**Hollow harmonic joint motor for robot arms**

**Who needs it and why**
- Builders of light robot arms want one ready-made, self-contained harmonic drive joint. The arm's own cables should run through its middle.

**What it must do**
- Carry 17 kg on a 0.5 m link, in any attitude: 84 N m rated, 194 N m for starts and stops.
- Turn at 119 degrees a second, at least one full turn each way.
- Run at rated torque and full speed for a quarter of the time.
- Hold 170 N m with the power off.
- Know its output angle at power-up without moving, in steps no coarser than 0.01 degrees.
- Stop safely on the arm's two-contact stop circuit.

**Size and supply**
- At most 125 mm across, 130 mm long without plugs, and 3.7 kg.
- Clear passage for cables: at least 18 mm.
- 48 V DC, 290 W motor rating. Power and CAN FD pass on to the next joint.

**What it bolts to**
- Fixed link: 110 mm register, 12 M4 screws evenly spaced on a 103 mm circle.
- Moving link: 95 mm register and an 87 mm circle, with 16 M4 screws, 11.25 degrees to each side of eight even lines. Two opposite 4 mm pins stand midway between lines.

**Surroundings and service**
- Dry indoor workshops, 0 to 40 °C.
- Gear grease lasts for life and stays where it belongs.
- Anything that wears in the holding function can be changed without opening the gear.

**Making and cost**
- 500 a year, by a small precision machine shop that also assembles by hand.
- No budget for product-specific moulds or dies, and no special alignment gauges at assembly.
- A premium component: size and reliability come before price, but price still counts.

The designer's answer:

**What the load asks of the drive**

The payload makes 17 × 9.81 × 0.5 = 83 N m, which matches the rated 84. With the axis upright the same moment tilts the output bearing. At 119 deg/s the output turns at 19.8 rpm, so a reducer of about 100 to 1 lets a small motor run near 2,000 rpm.

I take a size 25 strain wave set rated at 84 N m and 194 N m peak. It has 200 and 202 teeth. Holding the flexspline and taking the output from the circular spline gives 202 / 2 = 101.

**Keeping the middle open**

A motor beside the gear, with a belt, leaves the bore free. But even a 60 mm motor beside a 110 mm gear makes about 170 mm, against 125 allowed. Everything therefore sits on one axis, around a tube.

A cup-shaped flexspline would be screwed down inside its own 62 mm sleeve, at 28 mm radius at most. There 194 N m becomes at least 6.9 kN. The hat type turns its brim outward to a 103 mm circle, where the same torque is 3.8 kN and the centre stays clear. I choose the hat.

The output tube is 22.5 mm outside and 20 mm inside. It turns with the output and keeps the user's cables off the fast rotor.

**Nesting to save length**

The crossed roller bearing lies around the flexspline. The rotor's front bearing and seal sit in a nose inside it. End to end, the 14 mm inner ring and 15.5 mm of nose parts would add up to 29.5 mm, for about 144 mm. Nested, the joint ends at 114.8 mm, at the power sockets.

The roller circle is 90 mm. The tilting moment equals 2 × 83 / 0.09 = 1.84 kN on a bearing with a static rating of 24 kN.

**A flat motor with a large hole**

The motor is frameless, 85 mm across with a 13 mm stack, rated at 1.4 N m. With 0.17 N m allowed for two lip seals and 70% gear efficiency, the output gets (1.4 − 0.17) × 101 × 0.7 = 87 N m. At a drive limit of 2.92 N m it gets 194.

A longer motor with a 45 mm stator bore would have a magnet ring of only 33 mm bore. The shaft wall has to fit in there, around the 32.4 mm bore through which the tube's seal goes in, so it loses.

The stator is bonded into the aluminium housing at 120 °C. Cooling by 100 °C closes the bore by about 85 × 100 × 11.6 × 10⁻⁶ = 0.10 mm more than the iron. The glue has set by then, so the housing squeezes the stator through it. The housing's spigot grows as this happens, so it is turned 0.05 mm smaller. Close spigots then centre motor and gear without gauges.

**Holding the rotor along its axis**

The rotor runs in two 40 × 52 × 7 ball bearings. The front one locates it, and a wave washer pushes the rear one forward with 168 × (3.4 − 2.0) = 235 N. The gear's thrust at peak is about 2 × 194 / 0.064 × 0.07 × tan 20° = 155 N.

Narrow bearings could let the washer relax to an estimated 163 N, so the margin is thin: its load at that height must be measured, and a stiffer washer chosen if it is under 155 N. A shock at the gear's momentary 351 N m makes about 280 N and does move the rotor. A shoulder in the bearing plate then stops it before it uses up the 0.4 mm encoder gap.

**Holding still without power**

A brake on the output would need the full 170 N m. On the rotor, 170 / 101 = 1.7 N m is enough. Four springs of 31 N press a phenolic friction ring between two steel faces: 4 × 31 × 0.3 × 2 × 0.0325 = 2.4 N m, or about 245 N m at the output. A coil draws the armature back 0.2 mm.

The ring and its backing plate have 57 mm bores. They pass over the 56 mm encoder ring, so the lining can be changed from the rear.

**Two angles, one board**

A motor encoder alone cannot tell which of 101 turns it is in. The tube carries the output angle to the rear, where two like magnetic rings face one board with a chip on each side. Seal drag twists only the short length of tube between disc and lip, and turns the ring by less than 0.0002 degrees. At 19 bits a step is 360 / 524,288 = 0.0007 degrees.

**Grease, heat and leads**

One lip seal closes the output bearing. Two more run on the rotor shaft and the tube, and O-rings close the static faces. They are meant to keep brake, motor and boards dry.

The transistors pass heat to the cover through pads squeezed from 2 to 1.6 mm. Phase and thermistor leads run in a channel in the housing wall, and the brake leads pass beside the brake. All plug in behind the housing's end. No internal lead crosses the moving joint.

**Made from bar, tube and sheet**

At 500 a year, dies for castings would not pay. The case pieces are 6061 aluminium, turned, milled and anodised, with each bearing seat and its register cut in one chucking. The motor housing holds over 100 cm³ of metal. In steel it would add at least 0.5 kg and pass the mass limit.

Shaft and tube are 42CrMo4, with hardened and ground seal tracks. The output disc keeps 0.2 mm extra on its faces and seats until the tube is bonded in, and is then finish-turned on an arbor through the tube. The brake's magnetic pieces are mild steel: the body is turned, the flat discs are laser cut and ground. Gear set, bearings, motor, coil, seals and encoder rings are bought.

**Order of assembly and service**

1. Screw the circular spline to the output bearing. Add flexspline and adapter.
2. Fit the balanced rotor in the bearing plate, and screw the plate to the gear.
3. Slide the housing down two guide dowels. They engage 4 mm before the stator meets the magnets, so the pull cannot throw it sideways.
4. Fit brake body, wave generator and the rest of the brake. Grease the gear.
5. Pass disc and tube in from the front.
6. Fit reader board, output encoder hub, drive board, leads and cover.

For a new lining, the parts of step 6 come off and the gear stays shut.

**Check against the brief**

- **Rated 84 N m, 17 kg at 0.5 m:** not yet shown. The gear gives 84, but the motor's 87 N m is only 4% over, on an assumed efficiency that falls in the cold. It must be measured at 0 °C; a shortfall needs a stronger motor. The payload alone takes 83, so the buyer must say whether the 17 kg includes the link. If not, gear and motor must grow.
- **Peak 194 N m:** not proven, and possible only with all link screws fitted. The disc's eight M3 screws alone grip about 8 × 2,000 × 0.15 × 0.0435 = 104 N m. Sixteen M4 at 3 kN grip 16 × 3,000 × 0.15 × 0.028 = 202 N m at the link face, even if the pressure spreads over the whole raised face. The margin is thin and rests on assumed friction and pull, so screw grade and tightening torque must be worked out before release.
- **119 deg/s and a full turn each way:** the turn is met. There is no end stop; only the user's cables limit travel. At full speed back-EMF takes about 1.4 / 9.2 × 210 = 32 V of the 48, or 37 V if the 9.2 A is the peak of a sine wave; the winding's share at rated load is still to be calculated.
- **48 V, 290 W:** met at the motor shaft, 1.4 × 210 = 294 W. Supply cables must carry the losses as well. Of two power and two CAN FD sockets, one of each serves the next joint; a power socket is rated at 15 A, which the joints behind it share.
- **Quarter duty:** not met by this sum, and still to be tested. At rated load the gear and seals alone lose about 110 W, or 28 W averaged over a quarter duty. The case sheds about 35 W, so motor, drive and brake coil have only some 7 W left. That is too little: even at 90% efficiency the motor alone loses 294 / 0.9 − 294 = 33 W, or 8 W averaged. Before release the motor housing needs cooling ribs, within the 125 mm allowed; their area must be worked out, from the highest temperature the case may reach and the full losses of motor, drive and coil, and they add mass. The model does not yet have them.
- **Holding 170 N m:** met by calculation at 245, if the friction faces stay dry.
- **Angle at power-up:** step size met. Accuracy is to be tested. The rings cannot tell which full turn the output is in, so the drive must store that; the model has no such memory yet.
- **Safe stop:** to be tested.
- **Size:** met, 110 mm across and 114.8 mm long. The cooling ribs may take the width up to the full 125.
- **Passage:** met, 20 mm.
- **Mass:** met, the pieces add up to about 3.3 kg, under 3.7. Ribs that fill half the room between 110 and 125 mm, along the housing's 46 mm, would add about 0.17 kg and make it nearer 3.5; to be weighed with them.
- **Link patterns:** met. The disc's face is raised 0.2 mm inside 80 mm, so a flat link bears inside its screw circle and must be stiff there.
- **Surroundings:** grease sealing and the temperature range are to be tested. Grease life must be worked out from the gear maker's data and the buyer's running hours. The cover's socket windows are open, so this joint is for dry rooms only.
- **Lining change:** met, with the gear closed. Armature and hub come out the same way, once the hub nut is off.
- **No dies or gauges:** met. If 0.02 mm of glue stayed under one side of the tube's front end, its rear end would lean by 0.02 × 101 / 22.5 = 0.09 mm. A fixture that holds the tube square during bonding would be an alignment gauge in all but name. Finish-turning the disc after bonding makes it true to the tube without one, at the cost of one more set-up.
- **Cost:** not costed; made and bought pieces must be priced at 500 a year.

design.py (build123d, millimetres) builds the pieces and their assembly, and ends with product, the parts list, where each made piece names the folder of its shop programs. Its other words: bodies: what moves as one, the first standing still; joins: how the copies of a body hold; joints: a tree, each at 0 in the pose drawn; stops: copies that meet at the end of a range; couples: gears, screws, belts and cables; springs: their two ends; cables: drawn only; order: each copy with the way it comes from, and how far; show: about six seconds of the product at work; stands: false if it is held, hung or bolted down; mounted: what a wall, door or bench holds; part_of: the larger machine; yearly: how many are made in a year; spec: the ratings, loads, sizes and flows of such a product; drives: what moves each axis; tools: tool points with their payload; unit: two parts of one bought reducer or screw. Part 1 of 2:

FILE: design.py
"""Hollow harmonic joint module, size 25: strain wave gear 101 to 1, frameless motor, spring brake, two encoders and servo drive.

Each piece has its z along the joint's axis, pointing to the rear. Z_... are stations behind the output face.
A turned shape is a pair of lists, outside and inside, of (diameter, z) or (diameter, z, chamfer) from front to rear.
"""
import math

from build123d import *


OD = 110
BORE = 20
PILOT_PLAY = 0.02  # off each spigot that centres the rotor in the gear; fine turned to IT7, so the tightest pair is 0.015 over, and its screws draw it home
SET_PLAY = 0.2  # off the cover's spigot: the cover centres on its bearing before it is screwed down
GLUE_GAP = 0.05
SEAT_FIT = 0.005  # onto the ground journals that the rotor's bearings are pressed on, k5
FLOAT_PLAY = 0.02  # in the seats where a bearing's outer ring slides, G6
LIP_PRESS = 0.2  # a seal's lip, drawn into its shaft
EDGE = 0.3
LEAD_IN = 0.5
PITCH = {2.5: 0.45, 3: 0.5, 4: 0.7}
CLEARANCE = {2.5: 2.9, 3: 3.4, 4: 4.3}  # ISO 273
MOUTH = 0.2  # countersink at a hole's mouth
DOWEL_FLOAT = 0.6  # where a pilot centres a piece, its dowels only clock it: they lie in radial slots, so much longer than wide


def spaced(count, *firsts):
    """Angles of one or more even patterns."""
    return sorted((first + k * 360 / count) % 360 for first in firsts for k in range(count))


def on_circle(diameter, angles):
    return [(diameter / 2 * math.cos(math.radians(a)), diameter / 2 * math.sin(math.radians(a))) for a in angles]


# Output disc
DISC_D, DISC_T = 95, 8.5
DISC_CROWN_D, DISC_CROWN = 80, 0.2
DISC_MOUTH = 1.2
DISC_RECESS_D, DISC_WEB, DISC_PLAY = 72, 3.3, 0.04  # the recess takes the mouth of the gear, and centres the disc on it
DISC_HUB_D, DISC_HUB = 27, 1.5
DISC_PCD = 87
DISC_SCREWS = spaced(8, 0)
DISC_LINK_HOLES = spaced(8, -11.25, 11.25)  # for the next link's M4 screws
DISC_DOWELS = spaced(2, 22.5)
DISC_DOWEL_D = 4
DISC_DOWEL_L, Z_DISC_DOWEL = 8, 5
DISC_SLOT_W, DISC_SLOT = 4.1, 4  # the dowels' slots in the rear face; ahead of them the holes are round, for the next link's pins
COUNTERBORE_D, DISC_SEAT = 6, 3.4
Z_TUBE = 3.3

# Crossed roller bearing
Z_INNER_RING, Z_OUTER_RING, Z_ADAPTER = 13.5, 15, 26.5
FLANGE_PCD = 103
FLANGE_LINK_HOLES = spaced(12, 15)  # for the fixed link's M4 screws
GEAR_SCREWS = spaced(12, 0)
HOLDING_SCREWS = spaced(4, 52.5)
FLANGE_DOWEL = [67.5]
FLANGE_DOWEL_D = 2.5
FLANGE_DOWEL_L, Z_FLANGE_DOWEL = 12, 22
LIP_D, INNER_RING_D = 96, 93
INNER_RING_BORE, INNER_RING_L, INNER_RING_THREAD = 74, 14, 5
ROLLER_D, ROLLER_PCD, ROLLERS, Z_ROLLERS = 3.5, 90, 72, 23.9
RING_GAP, Z_RING_STEP = 0.4, 20.9
BRIM_D, OUTER_SPIGOT = 108, 2
CROSS_SEAL_W, Z_CROSS_SEAL = 2.7, 15.3

# Strain wave gear of the long, high-torque hat type; its teeth are drawn as plain bands at their pitch line
FLEX_TEETH, SPLINE_TEETH, MODULE = 200, 202, 0.32
RATIO = SPLINE_TEETH // (SPLINE_TEETH - FLEX_TEETH)
SPLINE_D = 94
SPLINE_T = Z_INNER_RING - DISC_T
SPLINE_SCREWS, SPLINE_SEAT, SPLINE_SPIGOT = spaced(4, 67.5), 3.1, 3
TEETH_D, Z_TEETH, TEETH_W = FLEX_TEETH * MODULE, 4, 11
WAVE_MAJOR, WAVE_MINOR, WAVE_SECTION, WAVE_W = 62, 60.8, 8, 9
WAVE_BALL, WAVE_BALLS, WAVE_RACE = 5.5, 23, 1.5
FLEX_L, FLEX_WALL, DIAPHRAGM_T = 30, 0.35, 0.45
BRIM_T, FLEX_BOSS_D, FLEX_BOSS_BORE = 2.5, 87.5, 82
BRIM_DOWEL_HOLE = 2.7  # the adapter's recess centres the brim, so the dowel passes it with room
Z_BRIM = Z_ADAPTER + OUTER_SPIGOT
CORD, GROOVE_W, GROOVE_DEPTH = 1.5, 2, 1.15  # O-rings and their grooves
SPLINE_ORING, BRIM_ORING, PLATE_ORING = 75, 93, 90  # the adapter has a ring of the plate's size in each face, inside its screw windows

# Gear adapter, the first notched ring
ADAPTER_L = 10.5
ADAPTER_WINDOW_W, ADAPTER_WINDOW = 7.2, 4.2
ADAPTER_RECESS = OUTER_SPIGOT + BRIM_T
ADAPTER_BORE = 88
ADAPTER_SLOT_W = 2.55  # for the flange dowel
RIM_GAP = 0.1  # the rim stays clear of the outer ring, so that the screws clamp the brim

# Bearing plate, the second notched ring
Z_PLATE = Z_ADAPTER + ADAPTER_L
PLATE_L = 10.8
PLATE_WINDOW_W, PLATE_WINDOW = 8, 5
PLATE_SPIGOT, PLATE_WEB = 2.5, 2.5
NOSE_D, NOSE_L, NOSE_SHOULDER_D = 59, 21.5, 49
HOUSING_PILOT_D, HOUSING_PILOT = 91, 3
PLATE_THREAD = 7.5
GUIDES, GUIDE_D, GUIDE_L, GUIDE_HOLE = spaced(2, 135), 3, 30, 3.2  # the housing is on these dowels 4 mm before its stator meets the magnets

# Motor housing
Z_HOUSING = Z_PLATE + PLATE_L
HOUSING_L, HOUSING_FLANGE = 46.4, 9.5
POCKETS = spaced(4, -15, 15)
POCKET_R, POCKET_DEPTH, POCKET_BLEND = 7.5, 6.4, 1.5
HOUSING_BORE, BRAKE_PILOT_D, RIB_BORE = 93.4, 93, 82.6
SPIGOT_GROWTH = 0.05  # the spigot is turned so much smaller, and grows to its pilot size as the housing shrinks onto the stator
HOUSING_SPIGOT_D = HOUSING_PILOT_D - PILOT_PLAY - SPIGOT_GROWTH
GUIDE_DEPTH = GUIDE_L - PLATE_L + 1
CHANNEL_ANGLE = 48  # the wire channel; brake, mount and boards count their angles from it
CHANNEL_R, CHANNEL_AT = 8.5, 41.5
LUG_ANGLES = spaced(4, -18)
LUG_PCD, LUG_W, BAY_W, BAY_THREAD = 98.4, 7.8, 8, 6

# Rear cover
Z_COVER = Z_HOUSING + HOUSING_L
COVER_T = 5
COVER_SCREWS = spaced(4, 0, 60)
COVER_THREAD = 6
COVER_SPIGOT, COVER_ROOM_D, COVER_ROOM = 2, 88.6, 12.5
DOME_D, DOME_H, DOME_EDGE, COVER_HUB_D, COVER_H = 93, 14, 1.6, 38, 18
LAMP_AT, LAMP_HOLE = (-13, 22), 2

# Frameless motor
STATOR_D, STATOR_BORE, STACK, END_WINDING, STATOR_RIM, SLOTS = 85, 63, 13, 5.5, 2.2, 18
AIR_GAP, MAGNET_BORE, MAGNET_OVERHANG, POLES = 0.6, 51, 2, 20
Z_STATOR = 46
Z_MAGNETS = Z_STATOR - MAGNET_OVERHANG
MAGNET_L = STACK + 2 * MAGNET_OVERHANG

# Ball bearings (bore, outside, width, ball, balls) and lip seals (shaft, outside, width)
ROTOR_BEARING = JOURNAL_D, BEARING_D, BEARING_W, _, _ = 40, 52, 7, 3, 28  # ISO 15, 61808
TUBE_BEARING = TUBE_JOURNAL_D, TUBE_BEARING_D, _, _, _ = 25, 32, 4, 2, 24  # ISO 15, 61705
SHAFT_SEAL = _, SHAFT_SEAL_D, SHAFT_SEAL_W = JOURNAL_D, 55, 5
TUBE_SEAL = TUBE_TRACK_D, TUBE_SEAL_D, TUBE_SEAL_W = 25, 32, 4
Z_SHAFT_SEAL, Z_TUBE_SEAL, Z_FRONT_BEARING = Z_PLATE - NOSE_L, 19.5, 24
# Snap rings SW 40 on the shaft and SB 52 in the bore hold the front bearing; they have no lugs to rub on its other ring
CIRCLIP_T, CIRCLIP_W, CIRCLIP_SLOT, CIRCLIP_GROOVE_D, BORE_GROOVE_D = 1.5, 2.3, 1.6, 39, 53.2
BEARING_END_PLAY = 0.02  # behind the front bearing, with it and its snap ring at their widest
PRELOAD_D, PRELOAD_BORE, PRELOAD_T, PRELOAD_H, PRELOAD_WAVES = 51.6, 46, 1, 2, 3  # its long travel takes up narrow bearings and their play, and still holds the gear's thrust

# Wave cam: ground, and fitted in its bearing, by the maker of the gear set
CAM_PLAY = 0.01  # on the rotor shaft, H6/k5
CAM_MAJOR, CAM_MINOR = (d - 2 * WAVE_SECTION for d in (WAVE_MAJOR, WAVE_MINOR))
CAM_L, CAM_COLLAR_D, CAM_RECESS_D, CAM_RECESS, CAM_WEB = 10.5, 48.5, 41, 3.5, 3.5
CAM_PCD, CAM_SCREWS, CAM_THREAD = 34, spaced(6, 0), 5.5

# Brake
Z_BRAKE = 66.5
BRAKE_D, BRAKE_L, BRAKE_FLANGE, BRAKE_BORE = 86, 10.5, 3.5, 46
COIL_D, COIL_BORE, COIL_DEPTH = 71.4, 59, 8
POLE_RELIEF = 0.05  # the inner pole stands back, so that the armature never sticks to it
BRAKE_PCD, BRAKE_SCREWS, BRAKE_THREAD, SCALLOP_D = 88, spaced(4, 15), 5.3, 6
POST_PCD, POSTS, POST_THREAD, SPACER_D, SPACER_NOTCH = 78.8, spaced(3, 60), 5.3, 5, 5.3
SPRINGS, SPRING_D, SPRING_WIRE, SPRING_COILS, SPRING_FREE = spaced(4, 45), 5, 0.8, 5, 10.3  # 126 N in all: 2.4 N m at the rotor, 245 at the output
SPRING_POCKET_D, SPRING_POCKET = 5.3, 7.3
LEAD_SLOT_ANGLE, LEAD_SLOT_W, LEAD_SLOT = 90, 4, 5
WIRE_NOTCH_R, WIRE_NOTCH_AT = 9, 52.3
BRAKE_GAP, ARMATURE_T, ARMATURE_BORE = 0.2, 2.5, BRAKE_BORE  # the spacers' length sets the gap
LINING_D, LINING_BORE, LINING_T = 73, 57, 3  # the bore passes over the motor's encoder ring, which stays on when the lining is changed
BRAKE_PLATE_T, BRAKE_PLATE_BORE = 2, LINING_BORE  # it backs the friction ring's whole face
BLADES, BLADE_W, BLADE_TIP, BLADE_T, BLADE_PLAY, BLADE_ROUND = 6, 6, 33.5, 1.8, 0.08, 1.8
HUB_BORE, HUB_SLEEVE_D, HUB_SLEEVE, HUB_DISC_D = 37.5, 44, 6.9, 52  # the blades keep further from the armature than from the plate: bearings and snap rings run narrow, and bring the rotor forward
KEY, KEY_L, KEYWAY_DEPTH, HUB_KEYWAY = 2, 6, 1.2, 1  # DIN 6885 A, 2 x 2 x 6
SPACER_L = BRAKE_GAP + ARMATURE_T + LINING_T
SPRING_L = SPRING_POCKET + BRAKE_GAP
Z_ARMATURE = Z_BRAKE + BRAKE_L + BRAKE_GAP
Z_LINING = Z_ARMATURE + ARMATURE_T
Z_BRAKE_PLATE = Z_LINING + LINING_T
Z_HUB = Z_BRAKE + BEARING_W
Z_KEY = Z_HUB + 4

# Encoders: two like rings, with the reader board between them and a chip on each of its sides
POLE_PAIRS, POLE_W, TRACK_PITCH = 64, 1.28, 3.6  # iC-MU: the master track's poles, and the nonius track's distance inside it
MASTER_D = 2 * POLE_PAIRS * POLE_W / math.pi
TRACK = TRACK_D, TRACK_BORE, TRACK_T = 56, 41, 1.2
TRACK_SPIGOT, READ_GAP, CHIP, CHIP_T, BOARD_T = 1, 0.4, 5, 0.9, 1.6
MOTOR_CHIP_AT, OUTPUT_CHIP_AT = on_circle(MASTER_D - TRACK_PITCH, [270, 180])
SHIM_D, SHIM_BORE, SHIM_T = 6, 3, 0.5  # DIN 988; chosen from 0.1 to 1 mm, so that the two read gaps are alike
Z_MOTOR_TRACK = 88.5
Z_READER = Z_MOTOR_TRACK + TRACK_T + READ_GAP + CHIP_T
Z_OUTPUT_TRACK = Z_READER + BOARD_T + CHIP_T + READ_GAP

# Rotor shaft, and the nut that clamps the brake hub against the rear bearing
Z_SHAFT = Z_TEETH + CAM_RECESS + CAM_WEB
SHAFT_BORE, SHAFT_RELIEF_D, SHOULDER_D, COLLAR_D, COLLAR_W = 28, 32.4, 43.5, 54, 2
NUT_D, NUT_L, NUT_THREAD, NUT_PITCH, RUNOUT_D, RUNOUT_W = 40, 3.5, 36, 0.75, 34.9, 1.5
NUT_SLOTS, NUT_SLOT_W, NUT_SLOT = spaced(4, 0), 3, 1.2  # for a pin socket
JOURNAL, TUBE_JOURNAL, HUB_SEAT = JOURNAL_D + SEAT_FIT, TUBE_JOURNAL_D - PILOT_PLAY, HUB_BORE - PILOT_PLAY
Z_SHOULDER, Z_HUB_SEAT = Z_FRONT_BEARING + BEARING_W, Z_HUB - 0.2
Z_NUT = Z_MOTOR_TRACK + TRACK_SPIGOT
Z_SHAFT_END = Z_NUT + NUT_L

# Output tube, and the hub that caps its end and carries the output's encoder ring and the tube bearing
TUBE_D, TUBE_L = 22.5, 101
TUBE_TRACK, TUBE_TRACK_W = Z_TUBE_SEAL - 2.5 - Z_TUBE, 8
TUBE_CONE = (TUBE_TRACK_D - TUBE_D) / 2 / math.tan(math.radians(15))  # leads the seal's lip onto its track, DIN 3760
Z_OUTPUT_HUB = Z_OUTPUT_TRACK + TRACK_T - TRACK_SPIGOT
OUTPUT_FLANGE, OUTPUT_BOSS_D, OUTPUT_BOSS_L, OUTPUT_SHOULDER_D = 1.5, 30, 11.4, 27.3
SET_SCREWS, Z_SET_SCREWS, SET_SCREW_L, SET_SCREW_TIP = [0, 90], 100, 4, 0.75  # ISO 4027
SEAT_D, SEAT_DRILL, SEAT_DEPTH = 1.8, 1, 0.6  # their cones sit in these seats, so the hub goes on in one way only
Z_TUBE_BEARING = Z_COVER + COVER_ROOM

# Board mount and boards
BOARD_D, BOARD_BORE, BOARD_HOLE, BOARD_PCD = 87, 34, 2.7, 80
MOUNT_T, MOUNT_BORE, MOUNT_ROUND = 3, 70, 2.2
Z_MOUNT_TOP = Z_READER - SHIM_T
Z_MOUNT = Z_MOUNT_TOP - MOUNT_T
MOUNT_NOTCHES = [(0, 12, 53), (LEAD_SLOT_ANGLE, 4, 45)]  # angle, radius, distance from the axis
STANDOFFS, STANDOFF_L, STANDOFF_STUD, STANDOFF_AF, STANDOFF_THREAD = spaced(4, 45), 12, 3, 5, 4.5
READER_D, READER_BORE = MOUNT_BORE + 2, NUT_D + 1  # the reader board shuts the mount's bore, and so keeps every lead from the rotor
READER_SCREWS, EAR_W, EAR_ROUND = [30, 150, 210, 270], 7, 1.5  # one on each side of the socket
Z_DRIVE = Z_MOUNT_TOP + STANDOFF_L
Z_DRIVE_TOP = Z_DRIVE + BOARD_T
BRIDGES = [(30.7, -14), (33.2, 0), (30.7, 14)]  # middle of each pair of transistors
FET_PITCH, FET_SIZE = 7.5, (6, 5.1, 1)
PAD_SIZE = (13.5, 6, 2)  # squeezed to 1.6
# Sockets: middle of the body, and its size (across the pins, along the mouth or the short way, height)
POWER_SOCKETS, POWER_SOCKET = [(-7, -34), (7, -34)], (10.2, 5.2, 10.7)  # AMASS XT30UPB-M
SIGNAL_SOCKETS, SIGNAL_SOCKET = [(-20.5, -27), (-30.5, -16), (-17, 31)], (8.25, 4.25, 4.25)  # JST GH, 4 pins: CAN in, CAN out, safety
MOTOR_SOCKET_AT, MOTOR_SOCKET, PHASE_PITCH = (28.2, 0), (11.5, 9, 5.2), 3.5  # AMASS MR30PW
POWER_PITCH, POWER_PIN_HOLE, PHASE_PINS_BEHIND, PHASE_PIN_HOLE = 5, 1.8, 8.7, 1.9
BRAKE_SOCKET_AT, BRAKE_SOCKET = (0, 32), (5.75, 4.05, 4.25)  # JST GH, 2 pins
SENSOR_SOCKET_AT, SENSOR_SOCKET = (31, 20), (4, 4.25, 2.95)  # JST SH, 2 pins
LINK_SOCKET_AT, LINK_SOCKET = (-32.8, 0), (6, 4.25, 2.95)  # JST SH, 4 pins, at the same place on both boards
SOCKET_WALL, PLUG_GRIP, MOTOR_PLUG_GRIP, WINDOW_PLAY, LATCH_PLAY, WINDOW_ROUND = 0.5, 2, 3.5, 1, 3, 1.7

HOUSING_CLOCK, OUTPUT_CLOCK = 2, -7.5

DISC_SHAPE = (
    [(DISC_CROWN_D - 2 * DISC_CROWN, 0), (DISC_CROWN_D, DISC_CROWN), (DISC_D, DISC_CROWN, LEAD_IN), (DISC_D, DISC_T, EDGE), (DISC_HUB_D, DISC_T), (DISC_HUB_D, DISC_T + DISC_HUB, EDGE)],
    [(BORE, 0, DISC_MOUTH), (BORE, Z_TUBE), (TUBE_D + GLUE_GAP, Z_TUBE), (TUBE_D + GLUE_GAP, DISC_T + DISC_HUB, LEAD_IN)])
TUBE_SHAPE = (
    [(TUBE_D, 0, EDGE), (TUBE_D, TUBE_TRACK), (TUBE_TRACK_D, TUBE_TRACK, LEAD_IN), (TUBE_TRACK_D, TUBE_TRACK + TUBE_TRACK_W), (TUBE_D, TUBE_TRACK + TUBE_TRACK_W + TUBE_CONE), (TUBE_D, TUBE_L, EDGE)],
    [(BORE, 0, EDGE), (BORE, TUBE_L, LEAD_IN)])
ADAPTER_SHAPE = (
    [(OD, RIM_GAP, 0.2), (OD, ADAPTER_L, EDGE)],
    [(BRIM_D, RIM_GAP, EDGE), (BRIM_D, ADAPTER_RECESS), (ADAPTER_BORE, ADAPTER_RECESS, EDGE), (ADAPTER_BORE, ADAPTER_L, EDGE)])
NOSE_SHOULDER = Z_SHOULDER + BEARING_END_PLAY - Z_PLATE  # the wave washer holds the front bearing against its snap ring; in a shock this shoulder stops the rotor short of its encoder chip
PLATE_SHAPE = (
    [(NOSE_D, -NOSE_L, LEAD_IN), (NOSE_D, -PLATE_SPIGOT), (ADAPTER_BORE - PILOT_PLAY, -PLATE_SPIGOT, LEAD_IN), (ADAPTER_BORE - PILOT_PLAY, 0), (OD, 0, EDGE), (OD, PLATE_L, EDGE)],
    [(SHAFT_SEAL_D, -NOSE_L, LEAD_IN), (SHAFT_SEAL_D, SHAFT_SEAL_W - NOSE_L), (BEARING_D, SHAFT_SEAL_W - NOSE_L, EDGE), (BEARING_D, NOSE_SHOULDER),
     (NOSE_SHOULDER_D, NOSE_SHOULDER), (NOSE_SHOULDER_D, PLATE_WEB, EDGE), (RIB_BORE, PLATE_WEB),
     (RIB_BORE, PLATE_L - HOUSING_PILOT - 0.2), (HOUSING_PILOT_D, PLATE_L - HOUSING_PILOT - 0.2), (HOUSING_PILOT_D, PLATE_L, LEAD_IN)])
STATOR_SEAT, BRAKE_SEAT, MOUNT_SEAT = Z_STATOR + STACK - Z_HOUSING, Z_BRAKE - Z_HOUSING, Z_MOUNT - Z_HOUSING
CHANNEL_FLOOR = STATOR_SEAT - LEAD_IN
HOUSING_SHAPE = (
    [(HOUSING_SPIGOT_D, -HOUSING_PILOT, LEAD_IN), (HOUSING_SPIGOT_D, 0), (OD, 0, EDGE), (OD, HOUSING_L, EDGE)],
    [(STATOR_D + GLUE_GAP, -HOUSING_PILOT, LEAD_IN), (STATOR_D + GLUE_GAP, STATOR_SEAT), (RIB_BORE, STATOR_SEAT), (RIB_BORE, BRAKE_SEAT),
     (BRAKE_PILOT_D, BRAKE_SEAT), (BRAKE_PILOT_D, BRAKE_SEAT + BRAKE_FLANGE), (HOUSING_BORE, BRAKE_SEAT + BRAKE_FLANGE + 1), (HOUSING_BORE, HOUSING_L, LEAD_IN)])
COVER_SHAPE = (
    [(HOUSING_BORE - SET_PLAY, -COVER_SPIGOT, LEAD_IN), (HOUSING_BORE - SET_PLAY, 0), (OD, 0, EDGE), (OD, COVER_T, LEAD_IN), (DOME_D, COVER_T), (DOME_D, DOME_H, DOME_EDGE), (COVER_HUB_D, DOME_H), (COVER_HUB_D, COVER_H, LEAD_IN)],
    [(COVER_ROOM_D, -COVER_SPIGOT, EDGE), (COVER_ROOM_D, COVER_ROOM), (TUBE_BEARING_D + FLOAT_PLAY, COVER_ROOM, EDGE), (TUBE_BEARING_D + FLOAT_PLAY, COVER_H - 1),
     (TUBE_JOURNAL_D + 0.8, COVER_H - 1), (TUBE_JOURNAL_D + 0.8, COVER_H, EDGE)])
CAM_SHAPE = (
    [(CAM_COLLAR_D, 0), (CAM_COLLAR_D, CAM_L, EDGE)],
    [(CAM_RECESS_D, 0, EDGE), (CAM_RECESS_D, CAM_RECESS), (SHAFT_BORE, CAM_RECESS), (SHAFT_BORE, CAM_RECESS + CAM_WEB), (JOURNAL + CAM_PLAY, CAM_RECESS + CAM_WEB), (JOURNAL + CAM_PLAY, CAM_L, EDGE)])
SHAFT_SHAPE = tuple([(d, z - Z_SHAFT, *rest) for d, z, *rest in side] for side in (
    [(JOURNAL, Z_SHAFT, 0.8), (JOURNAL, Z_SHOULDER), (SHOULDER_D, Z_SHOULDER), (SHOULDER_D, Z_MAGNETS - COLLAR_W), (COLLAR_D, Z_MAGNETS - COLLAR_W, EDGE), (COLLAR_D, Z_MAGNETS),
     (MAGNET_BORE - GLUE_GAP, Z_MAGNETS), (MAGNET_BORE - GLUE_GAP, Z_MAGNETS + MAGNET_L, LEAD_IN), (SHOULDER_D, Z_MAGNETS + MAGNET_L), (SHOULDER_D, Z_BRAKE), (JOURNAL, Z_BRAKE),
     (JOURNAL, Z_HUB_SEAT, LEAD_IN), (HUB_SEAT, Z_HUB_SEAT), (HUB_SEAT, Z_NUT - RUNOUT_W, EDGE), (NUT_THREAD, Z_NUT - RUNOUT_W), (NUT_THREAD, Z_SHAFT_END, LEAD_IN)],
    [(SHAFT_BORE, Z_SHAFT, EDGE), (SHAFT_BORE, Z_TUBE_SEAL), (TUBE_SEAL_D, Z_TUBE_SEAL), (TUBE_SEAL_D, Z_TUBE_SEAL + TUBE_SEAL_W + 0.5),
     (SHAFT_RELIEF_D, Z_TUBE_SEAL + TUBE_SEAL_W + 1.5), (SHAFT_RELIEF_D, Z_SHAFT_END, EDGE)]))
# Grooves: floor diameter, z of the front wall, width
BORE_GROOVE = (BORE_GROOVE_D, Z_FRONT_BEARING - CIRCLIP_T - Z_PLATE, CIRCLIP_SLOT)
CIRCLIP_GROOVE = (CIRCLIP_GROOVE_D, Z_FRONT_BEARING - CIRCLIP_SLOT - Z_SHAFT, CIRCLIP_SLOT)
THREAD_RUNOUT = (RUNOUT_D, Z_NUT - RUNOUT_W - Z_SHAFT, RUNOUT_W)
COIL_MIDDLE_D = (COIL_D + COIL_BORE) / 2
BRAKE_SHAPE = (
    [(BRAKE_PILOT_D - PILOT_PLAY, 0, LEAD_IN), (BRAKE_PILOT_D - PILOT_PLAY, BRAKE_FLANGE, EDGE), (BRAKE_D, BRAKE_FLANGE), (BRAKE_D, BRAKE_L, 0.2)],
    [(BEARING_D + FLOAT_PLAY, 0, LEAD_IN), (BEARING_D + FLOAT_PLAY, BEARING_W + PRELOAD_H), (BRAKE_BORE, BEARING_W + PRELOAD_H), (BRAKE_BORE, BRAKE_L - POLE_RELIEF, EDGE),
     (COIL_MIDDLE_D, BRAKE_L - POLE_RELIEF), (COIL_MIDDLE_D, BRAKE_L)])
HUB_BLANK_D, HUB_BODY, HUB_L, BLADE_CUT = 2 * BLADE_TIP + 1.6, Z_MOTOR_TRACK - Z_HUB, Z_NUT - Z_HUB, BLADE_T + 0.3
HUB_SHAPE = (
    [(HUB_SLEEVE_D, 0, 0.2), (HUB_SLEEVE_D, HUB_SLEEVE), (HUB_BLANK_D, HUB_SLEEVE), (HUB_BLANK_D, HUB_SLEEVE + BLADE_T), (TRACK_D, HUB_SLEEVE + BLADE_T), (TRACK_D, HUB_BODY, 0.2),
     (TRACK_BORE - GLUE_GAP, HUB_BODY), (TRACK_BORE - GLUE_GAP, HUB_L, 0.2)],
    [(HUB_BORE, 0, LEAD_IN), (HUB_BORE, HUB_L, 0.2)])
NUT_SHAPE = ([(NUT_D, 0, 0.2), (NUT_D, NUT_L, 0.2)], [(NUT_THREAD, 0), (NUT_THREAD, NUT_L)])
TUBE_STOP, OUTPUT_SHOULDER, OUTPUT_HUB_L = (z - Z_OUTPUT_HUB for z in (Z_TUBE + TUBE_L, Z_TUBE_BEARING, Z_COVER + COVER_H))
OUTPUT_HUB_SHAPE = (
    [(TRACK_BORE - GLUE_GAP, 0, 0.2), (TRACK_BORE - GLUE_GAP, TRACK_SPIGOT), (TRACK_D, TRACK_SPIGOT, 0.2), (TRACK_D, TRACK_SPIGOT + OUTPUT_FLANGE, 0.2), (OUTPUT_BOSS_D, TRACK_SPIGOT + OUTPUT_FLANGE),
     (OUTPUT_BOSS_D, OUTPUT_BOSS_L, EDGE), (OUTPUT_SHOULDER_D, OUTPUT_BOSS_L), (OUTPUT_SHOULDER_D, OUTPUT_SHOULDER), (TUBE_JOURNAL, OUTPUT_SHOULDER), (TUBE_JOURNAL, OUTPUT_HUB_L, LEAD_IN)],
    [(TUBE_D + PILOT_PLAY, 0, LEAD_IN), (TUBE_D + PILOT_PLAY, TUBE_STOP), (BORE, TUBE_STOP, EDGE), (BORE, OUTPUT_HUB_L, 0.8)])
SPACER_SHAPE = ([(SPACER_D, 0, 0.15), (SPACER_D, SPACER_L, 0.15)], [(BOARD_HOLE, 0), (BOARD_HOLE, SPACER_L)])

UP, DOWN = (Align.CENTER, Align.CENTER, Align.MIN), (Align.CENTER, Align.CENTER, Align.MAX)


def chamfered(outside, inside):
    """Both sides of a turned shape as (radius, z), front to rear, with their chamfers worked in."""
    corners = [(Vector(d / 2, z), rest) for d, z, *rest in (*outside, *reversed(inside))]
    points = []
    for k, (at, rest) in enumerate(corners):
        neighbours = corners[k - 1][0], corners[(k + 1) % len(corners)][0]
        points.append([at + (other - at).normalized() * rest[0] for other in neighbours] if rest else [at])
    outer, inner = ([(p.X, p.Y) for corner in side for p in corner] for side in (points[:len(outside)], points[len(outside):]))
    return outer, inner[::-1]


def section(outside, inside):
    outer, inner = chamfered(outside, inside)
    with BuildSketch(Plane.XZ) as half:
        Polygon(*outer, *inner[::-1], align=None)
    return half.sketch


def band(outer, inner, z, width):
    """Section of a plain ring or groove."""
    return section([(outer, z), (outer, z + width)], [(inner, z), (inner, z + width)])


def hole_ends(size, depth):
    """Tap drill, and how deep its full diameter goes, for a blind thread."""
    return round(size - PITCH[size], 2), depth + 2 * PITCH[size]


def hole(d, depth, mouth=MOUTH, blind_thread=False):
    """A hole that points to -z, with a countersunk mouth; a blind thread ends in its tap drill's hole and point."""
    points = [(0, 0), *([(d / 2 + mouth, 0)] if mouth else []), (d / 2, -mouth), (d / 2, -depth)]
    if blind_thread:
        core, drilled = hole_ends(d, depth)
        points += [(core / 2, -depth), (core / 2, -drilled), (0, -drilled - core / 2 * math.tan(math.radians(20)))]
    else:
        points += [(0, -depth)]
    with BuildPart() as tool:
        with BuildSketch(Plane.XZ):
            Polygon(*points, align=None)
        revolve(axis=Axis.Z)
    return tool.part


def from_rear(z, pcd, angles):
    return [Pos(x, y, z) for x, y in on_circle(pcd, angles)]


def from_front(z, pcd, angles):
    return [place * Rot(180, 0, 0) for place in from_rear(z, pcd, angles)]


def from_outside(z, diameter, angles):
    return [Rot(0, 0, a) * Pos(diameter / 2, 0, z) * Rot(0, 90, 0) for a in angles]


def face_groove(oring, z):
    return band(oring + 2 * GROOVE_W, oring, z, GROOVE_DEPTH)


def notches(pcd, angles, width, reach, z=0):
    """Round-ended slots that run outward from a hole circle."""
    with BuildSketch(Plane.XY.offset(z)) as slots:
        with Locations(*[Rot(0, 0, a) * Pos(pcd / 2 + reach / 2, 0) for a in angles]):
            SlotCenterToCenter(reach, width)
    return slots.sketch


def dowel_slots(pcd, angles, width, z=0):
    """Radial slots with their middles on a hole circle."""
    return notches(pcd - DOWEL_FLOAT, angles, width, DOWEL_FLOAT, z)


def turned_by(angles, turn):
    return [a + turn for a in angles]


def oval(major, minor, z=0):
    with BuildSketch(Plane.XY.offset(z)) as outline:
        Ellipse(major / 2, minor / 2)
    return outline.sketch


def pocket_blend():
    """For a pocket on +x: the centre of its arc, and where the blend at its +y edge meets the arc and the rim."""
    centre = OD / 2 - POCKET_DEPTH + POCKET_R
    a, b = OD / 2 - POCKET_BLEND, POCKET_R + POCKET_BLEND
    x = (a * a - b * b + centre * centre) / (2 * centre)
    y = math.sqrt(a * a - x * x)
    return centre, (centre + (x - centre) * POCKET_R / b, y * POCKET_R / b), (x * OD / 2 / a, y * OD / 2 / a)


def pocket_outline():
    centre, (ax, ay), (bx, by) = pocket_blend()
    with BuildSketch() as outline:
        with BuildLine():
            RadiusArc((bx, by), (ax, ay), POCKET_BLEND)
            ThreePointArc((ax, ay), (centre - POCKET_R, 0), (ax, -ay))
            RadiusArc((ax, -ay), (bx, -by), POCKET_BLEND)
            Polyline((bx, -by), (centre, -by - 1), (centre, by + 1), (bx, by))
        make_face()
    return outline.sketch


def blade_outline():
    with BuildSketch() as star:
        Circle(HUB_DISC_D / 2)
        with PolarLocations(0, BLADES):
            Rectangle(BLADE_TIP, BLADE_W, align=(Align.MIN, Align.CENTER))
        fillet(star.vertices().filter_by(lambda v: math.hypot(v.X, v.Y) > HUB_DISC_D / 2 + 1), BLADE_ROUND)
        fillet(star.vertices().filter_by(lambda v: math.hypot(v.X, v.Y) < HUB_DISC_D / 2 + 0.1), BLADE_ROUND)
    return star.sketch


def lining_opening():
    with BuildSketch() as opening:
        Circle(LINING_BORE / 2)
        with PolarLocations(0, BLADES):
            Rectangle(BLADE_TIP + EDGE, BLADE_W + 2 * BLADE_PLAY, align=(Align.MIN, Align.CENTER))
        fillet(opening.vertices().filter_by(lambda v: math.hypot(v.X, v.Y) > LINING_BORE / 2 + 1), BLADE_ROUND)
        fillet(opening.vertices().filter_by(lambda v: math.hypot(v.X, v.Y) < LINING_BORE / 2 + 0.1), LEAD_IN)
    return opening.sketch


def mount_outline():
    with BuildSketch() as outline:
        Circle(BOARD_D / 2)
        with Locations(*[Rot(0, 0, a) * Pos(LUG_PCD / 2 - 4, 0) for a in LUG_ANGLES]):
            SlotCenterToCenter(8, LUG_W)
        fillet(outline.vertices().filter_by(lambda v: abs(math.hypot(v.X, v.Y) - BOARD_D / 2) < 0.01 and abs(v.Y) > 0.01), MOUNT_ROUND)
        for angle, radius, away in MOUNT_NOTCHES:
            with Locations(*on_circle(2 * away, [angle])):
                Circle(radius, mode=Mode.SUBTRACT)
    return outline.sketch


def socket_windows():
    """Middle, length and width of each window in the cover, counted from the wire channel."""
    return [(at, size[0] + 2 * WINDOW_PLAY, size[1] + 2 * play)
            for places, size, play in ((POWER_SOCKETS, POWER_SOCKET, WINDOW_PLAY), (SIGNAL_SOCKETS, SIGNAL_SOCKET, LATCH_PLAY)) for at in places]


# Made pieces

def make_output_disc():
    with BuildPart() as disc:
        revolve(section(*DISC_SHAPE), Axis.Z)
        revolve(band(DISC_RECESS_D, DISC_HUB_D, DISC_WEB, DISC_T - DISC_WEB), Axis.Z, mode=Mode.SUBTRACT)
        extrude(dowel_slots(DISC_PCD, DISC_DOWELS, DISC_SLOT_W, DISC_T), -DISC_SLOT, mode=Mode.SUBTRACT)
        chamfer(disc.faces().filter_by(Plane.XY).filter_by_position(Axis.Z, DISC_T, DISC_T)[0].inner_wires().edges(), EDGE)
        with Locations(*from_front(DISC_CROWN, DISC_PCD, DISC_LINK_HOLES)):
            add(hole(CLEARANCE[4], DISC_T, 0.1), mode=Mode.SUBTRACT)
        with Locations(*from_front(DISC_CROWN, DISC_PCD, DISC_DOWELS)):
            add(hole(DISC_DOWEL_D, DISC_T, 0.1), mode=Mode.SUBTRACT)
        with Locations(*from_front(DISC_CROWN, DISC_PCD, DISC_SCREWS)):
            add(hole(CLEARANCE[3], DISC_T, 0), mode=Mode.SUBTRACT)
            add(hole(COUNTERBORE_D, DISC_SEAT - DISC_CROWN), mode=Mode.SUBTRACT)
    return disc.part


def make_output_tube():
    with BuildPart() as tube:
        revolve(section(*TUBE_SHAPE), Axis.Z)
        with Locations(*from_outside(Z_SET_SCREWS - Z_TUBE, TUBE_D, SET_SCREWS)):
            add(hole(SEAT_DRILL, SEAT_DEPTH, (SEAT_D - SEAT_DRILL) / 2), mode=Mode.SUBTRACT)
    return tube.part


def make_gear_adapter():
    with BuildPart() as adapter:
        revolve(section(*ADAPTER_SHAPE), Axis.Z)
        for z in (ADAPTER_RECESS, ADAPTER_L - GROOVE_DEPTH):  # toward the flexspline's flat brim, and toward the bearing plate
            revolve(face_groove(PLATE_ORING, z), Axis.Z, mode=Mode.SUBTRACT)
        for angles, d, mouth in ((GEAR_SCREWS + HOLDING_SCREWS, CLEARANCE[3], 0), (FLANGE_LINK_HOLES, 4, MOUTH)):
            with Locations(*from_rear(ADAPTER_L, FLANGE_PCD, angles)):
                add(hole(d, ADAPTER_L - ADAPTER_RECESS, mouth), mode=Mode.SUBTRACT)
        extrude(dowel_slots(FLANGE_PCD, FLANGE_DOWEL, ADAPTER_SLOT_W, ADAPTER_L), ADAPTER_RECESS - ADAPTER_L, mode=Mode.SUBTRACT)
        extrude(notches(FLANGE_PCD, HOLDING_SCREWS, ADAPTER_WINDOW_W, 6, ADAPTER_L), -ADAPTER_WINDOW, mode=Mode.SUBTRACT)
    return adapter.part


def make_bearing_plate():
    with BuildPart() as plate:
        revolve(section(*PLATE_SHAPE), Axis.Z)
        revolve(band(BORE_GROOVE_D, NOSE_SHOULDER_D, *BORE_GROOVE[1:]), Axis.Z, mode=Mode.SUBTRACT)
        with Locations(*from_rear(PLATE_L, FLANGE_PCD, GEAR_SCREWS)):
            add(hole(CLEARANCE[3], PLATE_L, 0), mode=Mode.SUBTRACT)
        extrude(notches(FLANGE_PCD, GEAR_SCREWS, PLATE_WINDOW_W, 6, PLATE_L), -PLATE_WINDOW, mode=Mode.SUBTRACT)
        with Locations(*from_rear(PLATE_L, FLANGE_PCD, POCKETS)):
            add(hole(3, PLATE_THREAD, blind_thread=True), mode=Mode.SUBTRACT)
        with Locations(*from_rear(PLATE_L, FLANGE_PCD, GUIDES)):
            add(hole(GUIDE_D, PLATE_L), mode=Mode.SUBTRACT)
    return plate.part


def make_motor_housing():
    with BuildPart() as housing:
        revolve(section(*HOUSING_SHAPE), Axis.Z)
        with BuildSketch(Plane.XY.offset(HOUSING_FLANGE)):
            with Locations(*[Rot(0, 0, a) for a in POCKETS]):
                add(pocket_outline())
        extrude(amount=HOUSING_L, mode=Mode.SUBTRACT)
        with Locations(*from_front(0, FLANGE_PCD, POCKETS)):
            add(hole(CLEARANCE[3], HOUSING_FLANGE, 0), mode=Mode.SUBTRACT)
        with Locations(*from_front(0, FLANGE_PCD, GUIDES)):
            add(hole(GUIDE_HOLE, GUIDE_DEPTH, LEAD_IN), mode=Mode.SUBTRACT)
        with Locations(*from_rear(HOUSING_L, FLANGE_PCD, COVER_SCREWS)):
            add(hole(2.5, COVER_THREAD, blind_thread=True), mode=Mode.SUBTRACT)
        with Locations(*from_rear(CHANNEL_FLOOR, 2 * CHANNEL_AT, [CHANNEL_ANGLE])):  # wire channel
            Cylinder(CHANNEL_R, HOUSING_L, align=UP, mode=Mode.SUBTRACT)
        lugs = turned_by(LUG_ANGLES, CHANNEL_ANGLE)
        extrude(notches(LUG_PCD - 16, lugs, BAY_W, 8, MOUNT_SEAT), HOUSING_L, mode=Mode.SUBTRACT)  # bays for the board mount
        with Locations(*from_rear(MOUNT_SEAT, LUG_PCD, lugs)):
            add(hole(2.5, BAY_THREAD, blind_thread=True), mode=Mode.SUBTRACT)
        with Locations(*from_rear(BRAKE_SEAT, BRAKE_PCD, turned_by(BRAKE_SCREWS, CHANNEL_ANGLE))):
            add(hole(2.5, BRAKE_THREAD, 0, blind_thread=True), mode=Mode.SUBTRACT)
    return housing.part


def make_rear_cover():
    with BuildPart() as cover:
        revolve(section(*COVER_SHAPE), Axis.Z)
        with Locations(*from_rear(COVER_T, FLANGE_PCD, turned_by(COVER_SCREWS, -CHANNEL_ANGLE))):
            add(hole(CLEARANCE[2.5], COVER_T, 0), mode=Mode.SUBTRACT)
        with BuildSketch(Plane.XY.offset(COVER_ROOM)):
            for at, length, width in socket_windows():
                with Locations(at):
                    RectangleRounded(length, width, WINDOW_ROUND)
            with Locations(LAMP_AT):
                Circle(LAMP_HOLE / 2)
        extrude(amount=DOME_H - COVER_ROOM, mode=Mode.SUBTRACT)
    return cover.part


def make_rotor_shaft():
    with BuildPart() as shaft:
        revolve(section(*SHAFT_SHAPE), Axis.Z)
        for groove in (CIRCLIP_GROOVE, THREAD_RUNOUT):
            revolve(band(SHOULDER_D, *groove), Axis.Z, mode=Mode.SUBTRACT)
        with Locations(*from_front(0, CAM_PCD, CAM_SCREWS)):
            add(hole(3, CAM_THREAD, blind_thread=True), mode=Mode.SUBTRACT)
        with BuildSketch(Plane.YZ.offset(HUB_BORE / 2 - KEYWAY_DEPTH)):
            with Locations((0, Z_KEY - Z_SHAFT)):
                SlotOverall(KEY_L, KEY, rotation=90)
        extrude(amount=KEY, mode=Mode.SUBTRACT)
    return shaft.part


def make_brake_body():
    with BuildPart() as body:
        revolve(section(*BRAKE_SHAPE), Axis.Z)
        revolve(band(COIL_D, COIL_BORE, BRAKE_L - COIL_DEPTH, COIL_DEPTH), Axis.Z, mode=Mode.SUBTRACT)
        with Locations(*from_rear(BRAKE_L, POST_PCD, SPRINGS)):
            add(hole(SPRING_POCKET_D, SPRING_POCKET, 0), mode=Mode.SUBTRACT)
        with Locations(*from_rear(BRAKE_L, POST_PCD, POSTS)):
            add(hole(2.5, POST_THREAD, blind_thread=True), mode=Mode.SUBTRACT)
        with Locations(*from_rear(BRAKE_L, BRAKE_PCD, BRAKE_SCREWS)):
            add(hole(SCALLOP_D, BRAKE_L - BRAKE_FLANGE, 0), mode=Mode.SUBTRACT)
            add(hole(CLEARANCE[2.5], BRAKE_L, 0), mode=Mode.SUBTRACT)
        extrude(notches(COIL_MIDDLE_D, [LEAD_SLOT_ANGLE], LEAD_SLOT_W, 14, BRAKE_L), -LEAD_SLOT, mode=Mode.SUBTRACT)
        with Locations((WIRE_NOTCH_AT, 0)):
            Cylinder(WIRE_NOTCH_R, BRAKE_L, align=UP, mode=Mode.SUBTRACT)
    return body.part


def brake_disc(bore):
    """Its scallops let the brake's own screws through, so that the brake comes out in one piece."""
    with BuildSketch() as disc:
        Circle(BRAKE_D / 2)
        Circle(bore / 2, mode=Mode.SUBTRACT)
        with Locations(*on_circle(BRAKE_PCD, BRAKE_SCREWS)):
            Circle(SCALLOP_D / 2, mode=Mode.SUBTRACT)
    return disc.sketch


def make_brake_armature():
    with BuildPart() as armature:
        with BuildSketch():
            add(brake_disc(ARMATURE_BORE))
            add(notches(POST_PCD, POSTS, SPACER_NOTCH, 6), mode=Mode.SUBTRACT)
        extrude(amount=ARMATURE_T)
    return armature.part


def make_brake_plate():
    with BuildPart() as plate:
        with BuildSketch():
            add(brake_disc(BRAKE_PLATE_BORE))
            with Locations(*on_circle(POST_PCD, POSTS)):
                Circle(CLEARANCE[2.5] / 2, mode=Mode.SUBTRACT)
        extrude(amount=BRAKE_PLATE_T)
    return plate.part


def make_brake_spacer():
    with BuildPart() as spacer:
        revolve(section(*SPACER_SHAPE), Axis.Z)
    return spacer.part


def make_brake_spring():
    with BuildPart() as spring:
        revolve(band(SPRING_D, SPRING_D - 2 * SPRING_WIRE, 0, SPRING_L), Axis.Z)
    return spring.part


def make_friction_ring():
    """Cut from a brake grade of phenolic sheet, with friction fillers and a rated friction of 0.3."""
    with BuildPart() as ring:
        Cylinder(LINING_D / 2, LINING_T, align=UP)
        extrude(lining_opening(), LINING_T, mode=Mode.SUBTRACT)
    return ring.part


def make_brake_hub():
    """Its blades drive the friction ring, and its rear face carries the motor's encoder ring."""
    with BuildPart() as hub:
        revolve(section(*HUB_SHAPE), Axis.Z)
        with BuildSketch(Plane.XY.offset(HUB_SLEEVE)):
            Circle(HUB_BLANK_D)
            add(blade_outline(), mode=Mode.SUBTRACT)
        extrude(amount=BLADE_CUT, mode=Mode.SUBTRACT)
        Box(HUB_BORE / 2 + HUB_KEYWAY, KEY, HUB_L, align=(Align.MIN, Align.CENTER, Align.MIN), mode=Mode.SUBTRACT)
    return hub.part


def make_hub_nut():
    with BuildPart() as nut:
        revolve(section(*NUT_SHAPE), Axis.Z)
        extrude(notches(NUT_THREAD - NUT_SLOT_W, NUT_SLOTS, NUT_SLOT_W, 6, NUT_L), -NUT_SLOT, mode=Mode.SUBTRACT)
    return nut.part


def make_output_encoder_hub():
    with BuildPart() as hub:
        revolve(section(*OUTPUT_HUB_SHAPE), Axis.Z)
        with Locations(*from_outside(Z_SET_SCREWS - Z_OUTPUT_HUB, OUTPUT_BOSS_D, SET_SCREWS)):
            add(hole(3, OUTPUT_BOSS_D / 4, 0), mode=Mode.SUBTRACT)
    return hub.part


def make_board_mount():
    with BuildPart() as mount:
        extrude(mount_outline(), MOUNT_T)
        Hole(MOUNT_BORE / 2)
        with Locations(*from_rear(MOUNT_T, LUG_PCD, LUG_ANGLES)):
            add(hole(CLEARANCE[2.5], MOUNT_T, 0), mode=Mode.SUBTRACT)
        with Locations(*from_rear(MOUNT_T, BOARD_PCD, STANDOFFS + READER_SCREWS)):
            add(hole(2.5, MOUNT_T), mode=Mode.SUBTRACT)
    return mount.part


def make_reader_board():
    with BuildPart() as board:
        with BuildSketch():
            Circle(READER_D / 2)
            add(notches(BOARD_PCD - 2 * EAR_W, READER_SCREWS, EAR_W, EAR_W))
            fillet(vertices().filter_by(lambda v: abs(math.hypot(v.X, v.Y) - READER_D / 2) < 0.01 and abs(v.Y) > 0.01), EAR_ROUND)
            Circle(READER_BORE / 2, mode=Mode.SUBTRACT)
            with Locations(*on_circle(BOARD_PCD, READER_SCREWS)):
                Circle(BOARD_HOLE / 2, mode=Mode.SUBTRACT)
        extrude(amount=BOARD_T)
    return board.part


def make_drive_board():
    with BuildPart() as board:
        with BuildSketch():
            Circle(BOARD_D / 2)
            Circle(BOARD_BORE / 2, mode=Mode.SUBTRACT)
            with Locations(*on_circle(BOARD_PCD, STANDOFFS)):
                Circle(BOARD_HOLE / 2, mode=Mode.SUBTRACT)
            with Locations(*POWER_SOCKETS), GridLocations(POWER_PITCH, 1, 2, 1):
                Circle(POWER_PIN_HOLE / 2, mode=Mode.SUBTRACT)
            with Locations((MOTOR_SOCKET_AT[0] - PHASE_PINS_BEHIND, MOTOR_SOCKET_AT[1])), GridLocations(1, PHASE_PITCH, 1, 3):
                Circle(PHASE_PIN_HOLE / 2, mode=Mode.SUBTRACT)
        extrude(amount=BOARD_T)
    return board.part


def make_thermal_pad():
    with BuildPart() as pad:
        Box(*PAD_SIZE, align=UP)
    return pad.part


# Bought pieces: crossed roller bearing and gear set

def raceway(grow=0.05):
    with BuildSketch(Plane.XZ) as vee:
        with Locations((ROLLER_PCD / 2, 0)):
            Rectangle(ROLLER_D + 2 * grow, ROLLER_D + 2 * grow, rotation=45)
    return vee.sketch


def make_outer_ring():
    width, step, seal = Z_ADAPTER - Z_OUTER_RING, Z_RING_STEP - Z_OUTER_RING + RING_GAP, Z_CROSS_SEAL + CROSS_SEAL_W - Z_OUTER_RING
    end = width + OUTER_SPIGOT
    with BuildPart() as ring:
        revolve(section([(OD, 0, LEAD_IN), (OD, width, 0.2), (BRIM_D - PILOT_PLAY, width), (BRIM_D - PILOT_PLAY, end, 0.2)],
                        [(LIP_D, 0, EDGE), (LIP_D, seal), (INNER_RING_D + 1, seal), (INNER_RING_D + 1, step), (ROLLER_PCD + 2 * RING_GAP, step), (ROLLER_PCD + 2 * RING_GAP, end)]), Axis.Z)
        revolve(Pos(0, 0, Z_ROLLERS - Z_OUTER_RING) * raceway(), Axis.Z, mode=Mode.SUBTRACT)
        revolve(face_groove(BRIM_ORING, end - GROOVE_DEPTH), Axis.Z, mode=Mode.SUBTRACT)
        for angles, d, mouth in ((FLANGE_LINK_HOLES, CLEARANCE[4], 0.1), (GEAR_SCREWS + HOLDING_SCREWS, 3, EDGE), (FLANGE_DOWEL, FLANGE_DOWEL_D, 0.1)):
            with Locations(*from_front(0, FLANGE_PCD, angles)):
                add(hole(d, end, mouth), mode=Mode.SUBTRACT)
    return ring.part

def make_inner_ring():
    width, step = INNER_RING_L, Z_RING_STEP - Z_INNER_RING
    with BuildPart() as ring:
        revolve(section([(INNER_RING_D, 0, EDGE), (INNER_RING_D, step), (ROLLER_PCD - 2 * RING_GAP, step), (ROLLER_PCD - 2 * RING_GAP, width, EDGE)],
                        [(INNER_RING_BORE, 0, EDGE), (INNER_RING_BORE, width, 2)]), Axis.Z)
        revolve(Pos(0, 0, Z_ROLLERS - Z_INNER_RING) * raceway(), Axis.Z, mode=Mode.SUBTRACT)
        for angles, d in ((DISC_LINK_HOLES, 4), (DISC_SCREWS + SPLINE_SCREWS, 3)):
            with Locations(*from_front(0, DISC_PCD, angles)):
                add(hole(d, INNER_RING_THREAD, 0, blind_thread=True), mode=Mode.SUBTRACT)
    return ring.part


def make_rollers():
    with BuildPart() as rollers:
        with Locations(*[Rot(0, 0, a) * Pos(ROLLER_PCD / 2, 0) * Rot(0, 45 if k % 2 else -45, 0) for k, a in enumerate(spaced(ROLLERS, 0))]):
            Cylinder(ROLLER_D / 2, ROLLER_D - 0.1)
    return rollers.part


def make_circular_spline():
    front, end = Z_TEETH - DISC_T, SPLINE_T + SPLINE_SPIGOT
    boss, spigot = DISC_RECESS_D - DISC_PLAY, INNER_RING_BORE - PILOT_PLAY
    with BuildPart() as spline:
        revolve(section([(boss, front, LEAD_IN), (boss, 0), (SPLINE_D, 0, EDGE), (SPLINE_D, SPLINE_T, EDGE), (spigot, SPLINE_T), (spigot, end, LEAD_IN)],
                        [(TEETH_D + 0.2, front), (TEETH_D + 0.2, end, LEAD_IN)]), Axis.Z)
        for z in (0, SPLINE_T - GROOVE_DEPTH):
            revolve(face_groove(SPLINE_ORING, z), Axis.Z, mode=Mode.SUBTRACT)
        for angles, d, depth in ((DISC_LINK_HOLES, CLEARANCE[4], SPLINE_T), (DISC_SCREWS + SPLINE_SCREWS, CLEARANCE[3], SPLINE_T), (SPLINE_SCREWS, COUNTERBORE_D - 0.2, SPLINE_SEAT), (DISC_DOWELS, DISC_DOWEL_D, SPLINE_T)):
            with Locations(*from_front(0, DISC_PCD, angles)):
                add(hole(d, depth, 0), mode=Mode.SUBTRACT)
    return spline.part


def make_flexspline():
    bore = WAVE_MAJOR + 0.1  # drawn round, as the envelope of its wave
    sleeve, web, brim, rim = bore + 2 * FLEX_WALL, FLEX_L - DIAPHRAGM_T, Z_BRIM - Z_TEETH, BRIM_D - PILOT_PLAY
    with BuildPart() as hat:
        revolve(section([(TEETH_D, 0), (TEETH_D, TEETH_W), (sleeve, TEETH_W + 1.5), (sleeve, web, 0.8), (FLEX_BOSS_BORE, web, 0.8), (FLEX_BOSS_BORE, brim), (rim, brim), (rim, brim + BRIM_T, 0.2)],
                        [(bore, 0), (bore, FLEX_L, 1), (FLEX_BOSS_D, FLEX_L, EDGE), (FLEX_BOSS_D, brim + BRIM_T)]), Axis.Z)
        for angles, d in ((FLANGE_LINK_HOLES, CLEARANCE[4]), (GEAR_SCREWS + HOLDING_SCREWS, CLEARANCE[3]), (FLANGE_DOWEL, BRIM_DOWEL_HOLE)):
            with Locations(*from_front(brim, FLANGE_PCD, angles)):
                add(hole(d, BRIM_T, 0), mode=Mode.SUBTRACT)
    return hat.part


def make_wave_cam():
    with BuildPart() as cam:
        revolve(section(*CAM_SHAPE), Axis.Z)
        with BuildSketch():
            Circle(CAM_COLLAR_D)
            add(oval(CAM_MAJOR, CAM_MINOR), mode=Mode.SUBTRACT)
        extrude(amount=WAVE_W, mode=Mode.SUBTRACT)
        with Locations(*from_front(CAM_RECESS, CAM_PCD, CAM_SCREWS)):
            add(hole(CLEARANCE[3], CAM_WEB, 0), mode=Mode.SUBTRACT)
    return cam.part


def make_wave_bearing():
    """The thin ball bearing, as the cam bends it."""
    with BuildPart() as bearing:
        for inset in (0, WAVE_SECTION - WAVE_RACE):
            extrude(oval(WAVE_MAJOR - 2 * inset, WAVE_MINOR - 2 * inset), WAVE_W)
            extrude(oval(WAVE_MAJOR - 2 * (inset + WAVE_RACE), WAVE_MINOR - 2 * (inset + WAVE_RACE)), WAVE_W, mode=Mode.SUBTRACT)
        track = oval(WAVE_MAJOR - WAVE_SECTION, WAVE_MINOR - WAVE_SECTION, WAVE_W / 2).wire()
        with Locations(*[track @ (k / WAVE_BALLS) for k in range(WAVE_BALLS)]):
            Sphere(WAVE_BALL / 2)
    return bearing.part


# Bought pieces: motor, bearings, seals, brake coil, encoder rings

def make_stator():
    with BuildPart() as stack:
        revolve(section([(STATOR_D, 0, 0.2), (STATOR_D, STACK, 0.2)], [(STATOR_BORE, 0, EDGE), (STATOR_BORE, STACK)]), Axis.Z)
        with PolarLocations(STATOR_BORE / 2, SLOTS):
            Box(2.4, 1.2, STACK, align=UP, mode=Mode.SUBTRACT)  # slot mouths between the teeth
    return stack.part


def make_windings():
    outer, inner = STATOR_D - 2 * STATOR_RIM, STATOR_BORE + 2.6
    with BuildPart() as windings:
        for z in (-END_WINDING, STACK):
            revolve(band(outer, inner, z, END_WINDING), Axis.Z)
        ends = windings.edges().filter_by(GeomType.CIRCLE).group_by(Axis.Z)
        chamfer(ends[0] + ends[-1], END_WINDING * 0.3)
        with Locations((0, 0, -END_WINDING), (0, 0, STACK + END_WINDING)):
            with PolarLocations((outer + inner) / 4, SLOTS):
                Box(outer - inner, 1, END_WINDING * 1.5, mode=Mode.SUBTRACT)  # between the coils
    return windings.part


def make_magnet_rotor():
    outer = STATOR_BORE - 2 * AIR_GAP
    with BuildPart() as rotor:
        revolve(section([(outer, 0, EDGE), (outer, MAGNET_L, EDGE)], [(MAGNET_BORE, 0, EDGE), (MAGNET_BORE, MAGNET_L, EDGE)]), Axis.Z)
        with PolarLocations(outer / 2, POLES):
            Box((outer - MAGNET_BORE) * 0.55, 0.5, MAGNET_L, align=UP, mode=Mode.SUBTRACT)  # between the magnets
    return rotor.part


def make_ball_race(bearing, outer):
    bore, outside, width, ball, _ = bearing
    pitch = (bore + outside) / 2
    big, small = (outside, pitch + 0.6 * ball) if outer else (pitch - 0.6 * ball, bore)
    with BuildPart() as ring:
        with BuildSketch(Plane.XZ):
            with Locations(((big + small) / 4, width / 2)):
                Rectangle((big - small) / 2, width)
            chamfer(vertices(), width * 0.04)
            with Locations((pitch / 2, width / 2)):
                Circle(ball * 0.52, mode=Mode.SUBTRACT)
        revolve(axis=Axis.Z)
    return ring.part


def make_balls(bearing):
    bore, outside, width, ball, count = bearing
    pitch = (bore + outside) / 2
    with BuildPart() as balls:
        revolve(band(pitch + 0.35 * ball, pitch - 0.35 * ball, width / 2 - 0.2 * ball, 0.8 * ball), Axis.Z)  # cage
        with Locations((0, 0, width / 2)):
            with PolarLocations(pitch / 2, count):
                Sphere(ball / 2)
    return balls.part


def make_lip_seal(shaft, outside, width):
    """Its lip and open side face -z."""
    r, room = shaft / 2, (outside - shaft) / 2
    corners = [(0.93, 0), (1, 0.1), (1, 0.9), (0.93, 1), (0.25, 1), (0.22, 0.72), (-LIP_PRESS / room, 0.28), (0.22, 0.05), (0.4, 0.1), (0.42, 0.72), (0.72, 0.72), (0.72, 0)]
    with BuildPart() as seal:
        with BuildSketch(Plane.XZ):
            Polygon(*[(r + a * room, b * width) for a, b in corners], align=None)
        revolve(axis=Axis.Z)
    return seal.part


def make_oring(bore):
    with BuildPart() as oring:
        Torus((bore + CORD) / 2, CORD / 2)
    return oring.part


def make_wave_washer():
    wave = (PRELOAD_H - PRELOAD_T) / 2
    angles = spaced(12 * PRELOAD_WAVES, 0)
    inner, outer = (Edge.make_spline([(x, y, wave + wave * math.cos(math.radians(PRELOAD_WAVES * a))) for (x, y), a in zip(on_circle(d, angles), angles)], periodic=True) for d in (PRELOAD_BORE, PRELOAD_D))
    with BuildPart() as washer:
        extrude(Face.make_surface_from_curves(inner, outer), amount=PRELOAD_T, dir=(0, 0, 1))
    return washer.part


def make_circlip(bore, gap=3):
    with BuildPart() as ring:
        with BuildSketch():
            Circle(bore / 2 + CIRCLIP_W)
            Circle(bore / 2, mode=Mode.SUBTRACT)
            Rectangle(gap, bore, align=(Align.CENTER, Align.MAX), mode=Mode.SUBTRACT)
        extrude(amount=CIRCLIP_T)
    return ring.part


def make_ring(outside, bore, width):
    with BuildPart() as ring:
        revolve(band(outside, bore, 0, width), Axis.Z)
        chamfer(ring.edges().filter_by(GeomType.CIRCLE), 0.15)
    return ring.part


# Bought pieces: fasteners

def make_cap_screw(size, length):
    head, socket = {2.5: (4.5, 2), 3: (5.5, 2.5)}[size]  # ISO 4762
    with BuildPart() as screw:
        Cylinder(head / 2, size, align=UP)
        Cylinder(size / 2, length, align=DOWN)
        ends = screw.edges().filter_by(GeomType.CIRCLE).group_by(Axis.Z)
        chamfer(ends[0] + ends[-1], size / 10)
        with BuildSketch(Plane.XY.offset(size)):
            RegularPolygon(socket / 2, 6, major_radius=False)
        extrude(amount=-0.55 * size, mode=Mode.SUBTRACT)
    return screw.part


def make_button_screw(length):
    head, height, socket = 4.7, 1.4, 1.5  # ISO 7380, M2.5
    with BuildPart() as screw:
        Cylinder(head / 2, height, align=UP)
        fillet(screw.edges().sort_by(Axis.Z)[-1], 1.2)
        Cylinder(1.25, length, align=DOWN)
        chamfer(screw.edges().sort_by(Axis.Z)[0], 0.3)
        with BuildSketch(Plane.XY.offset(height)):
            RegularPolygon(socket / 2, 6, major_radius=False)
        extrude(amount=-1, mode=Mode.SUBTRACT)
    return screw.part
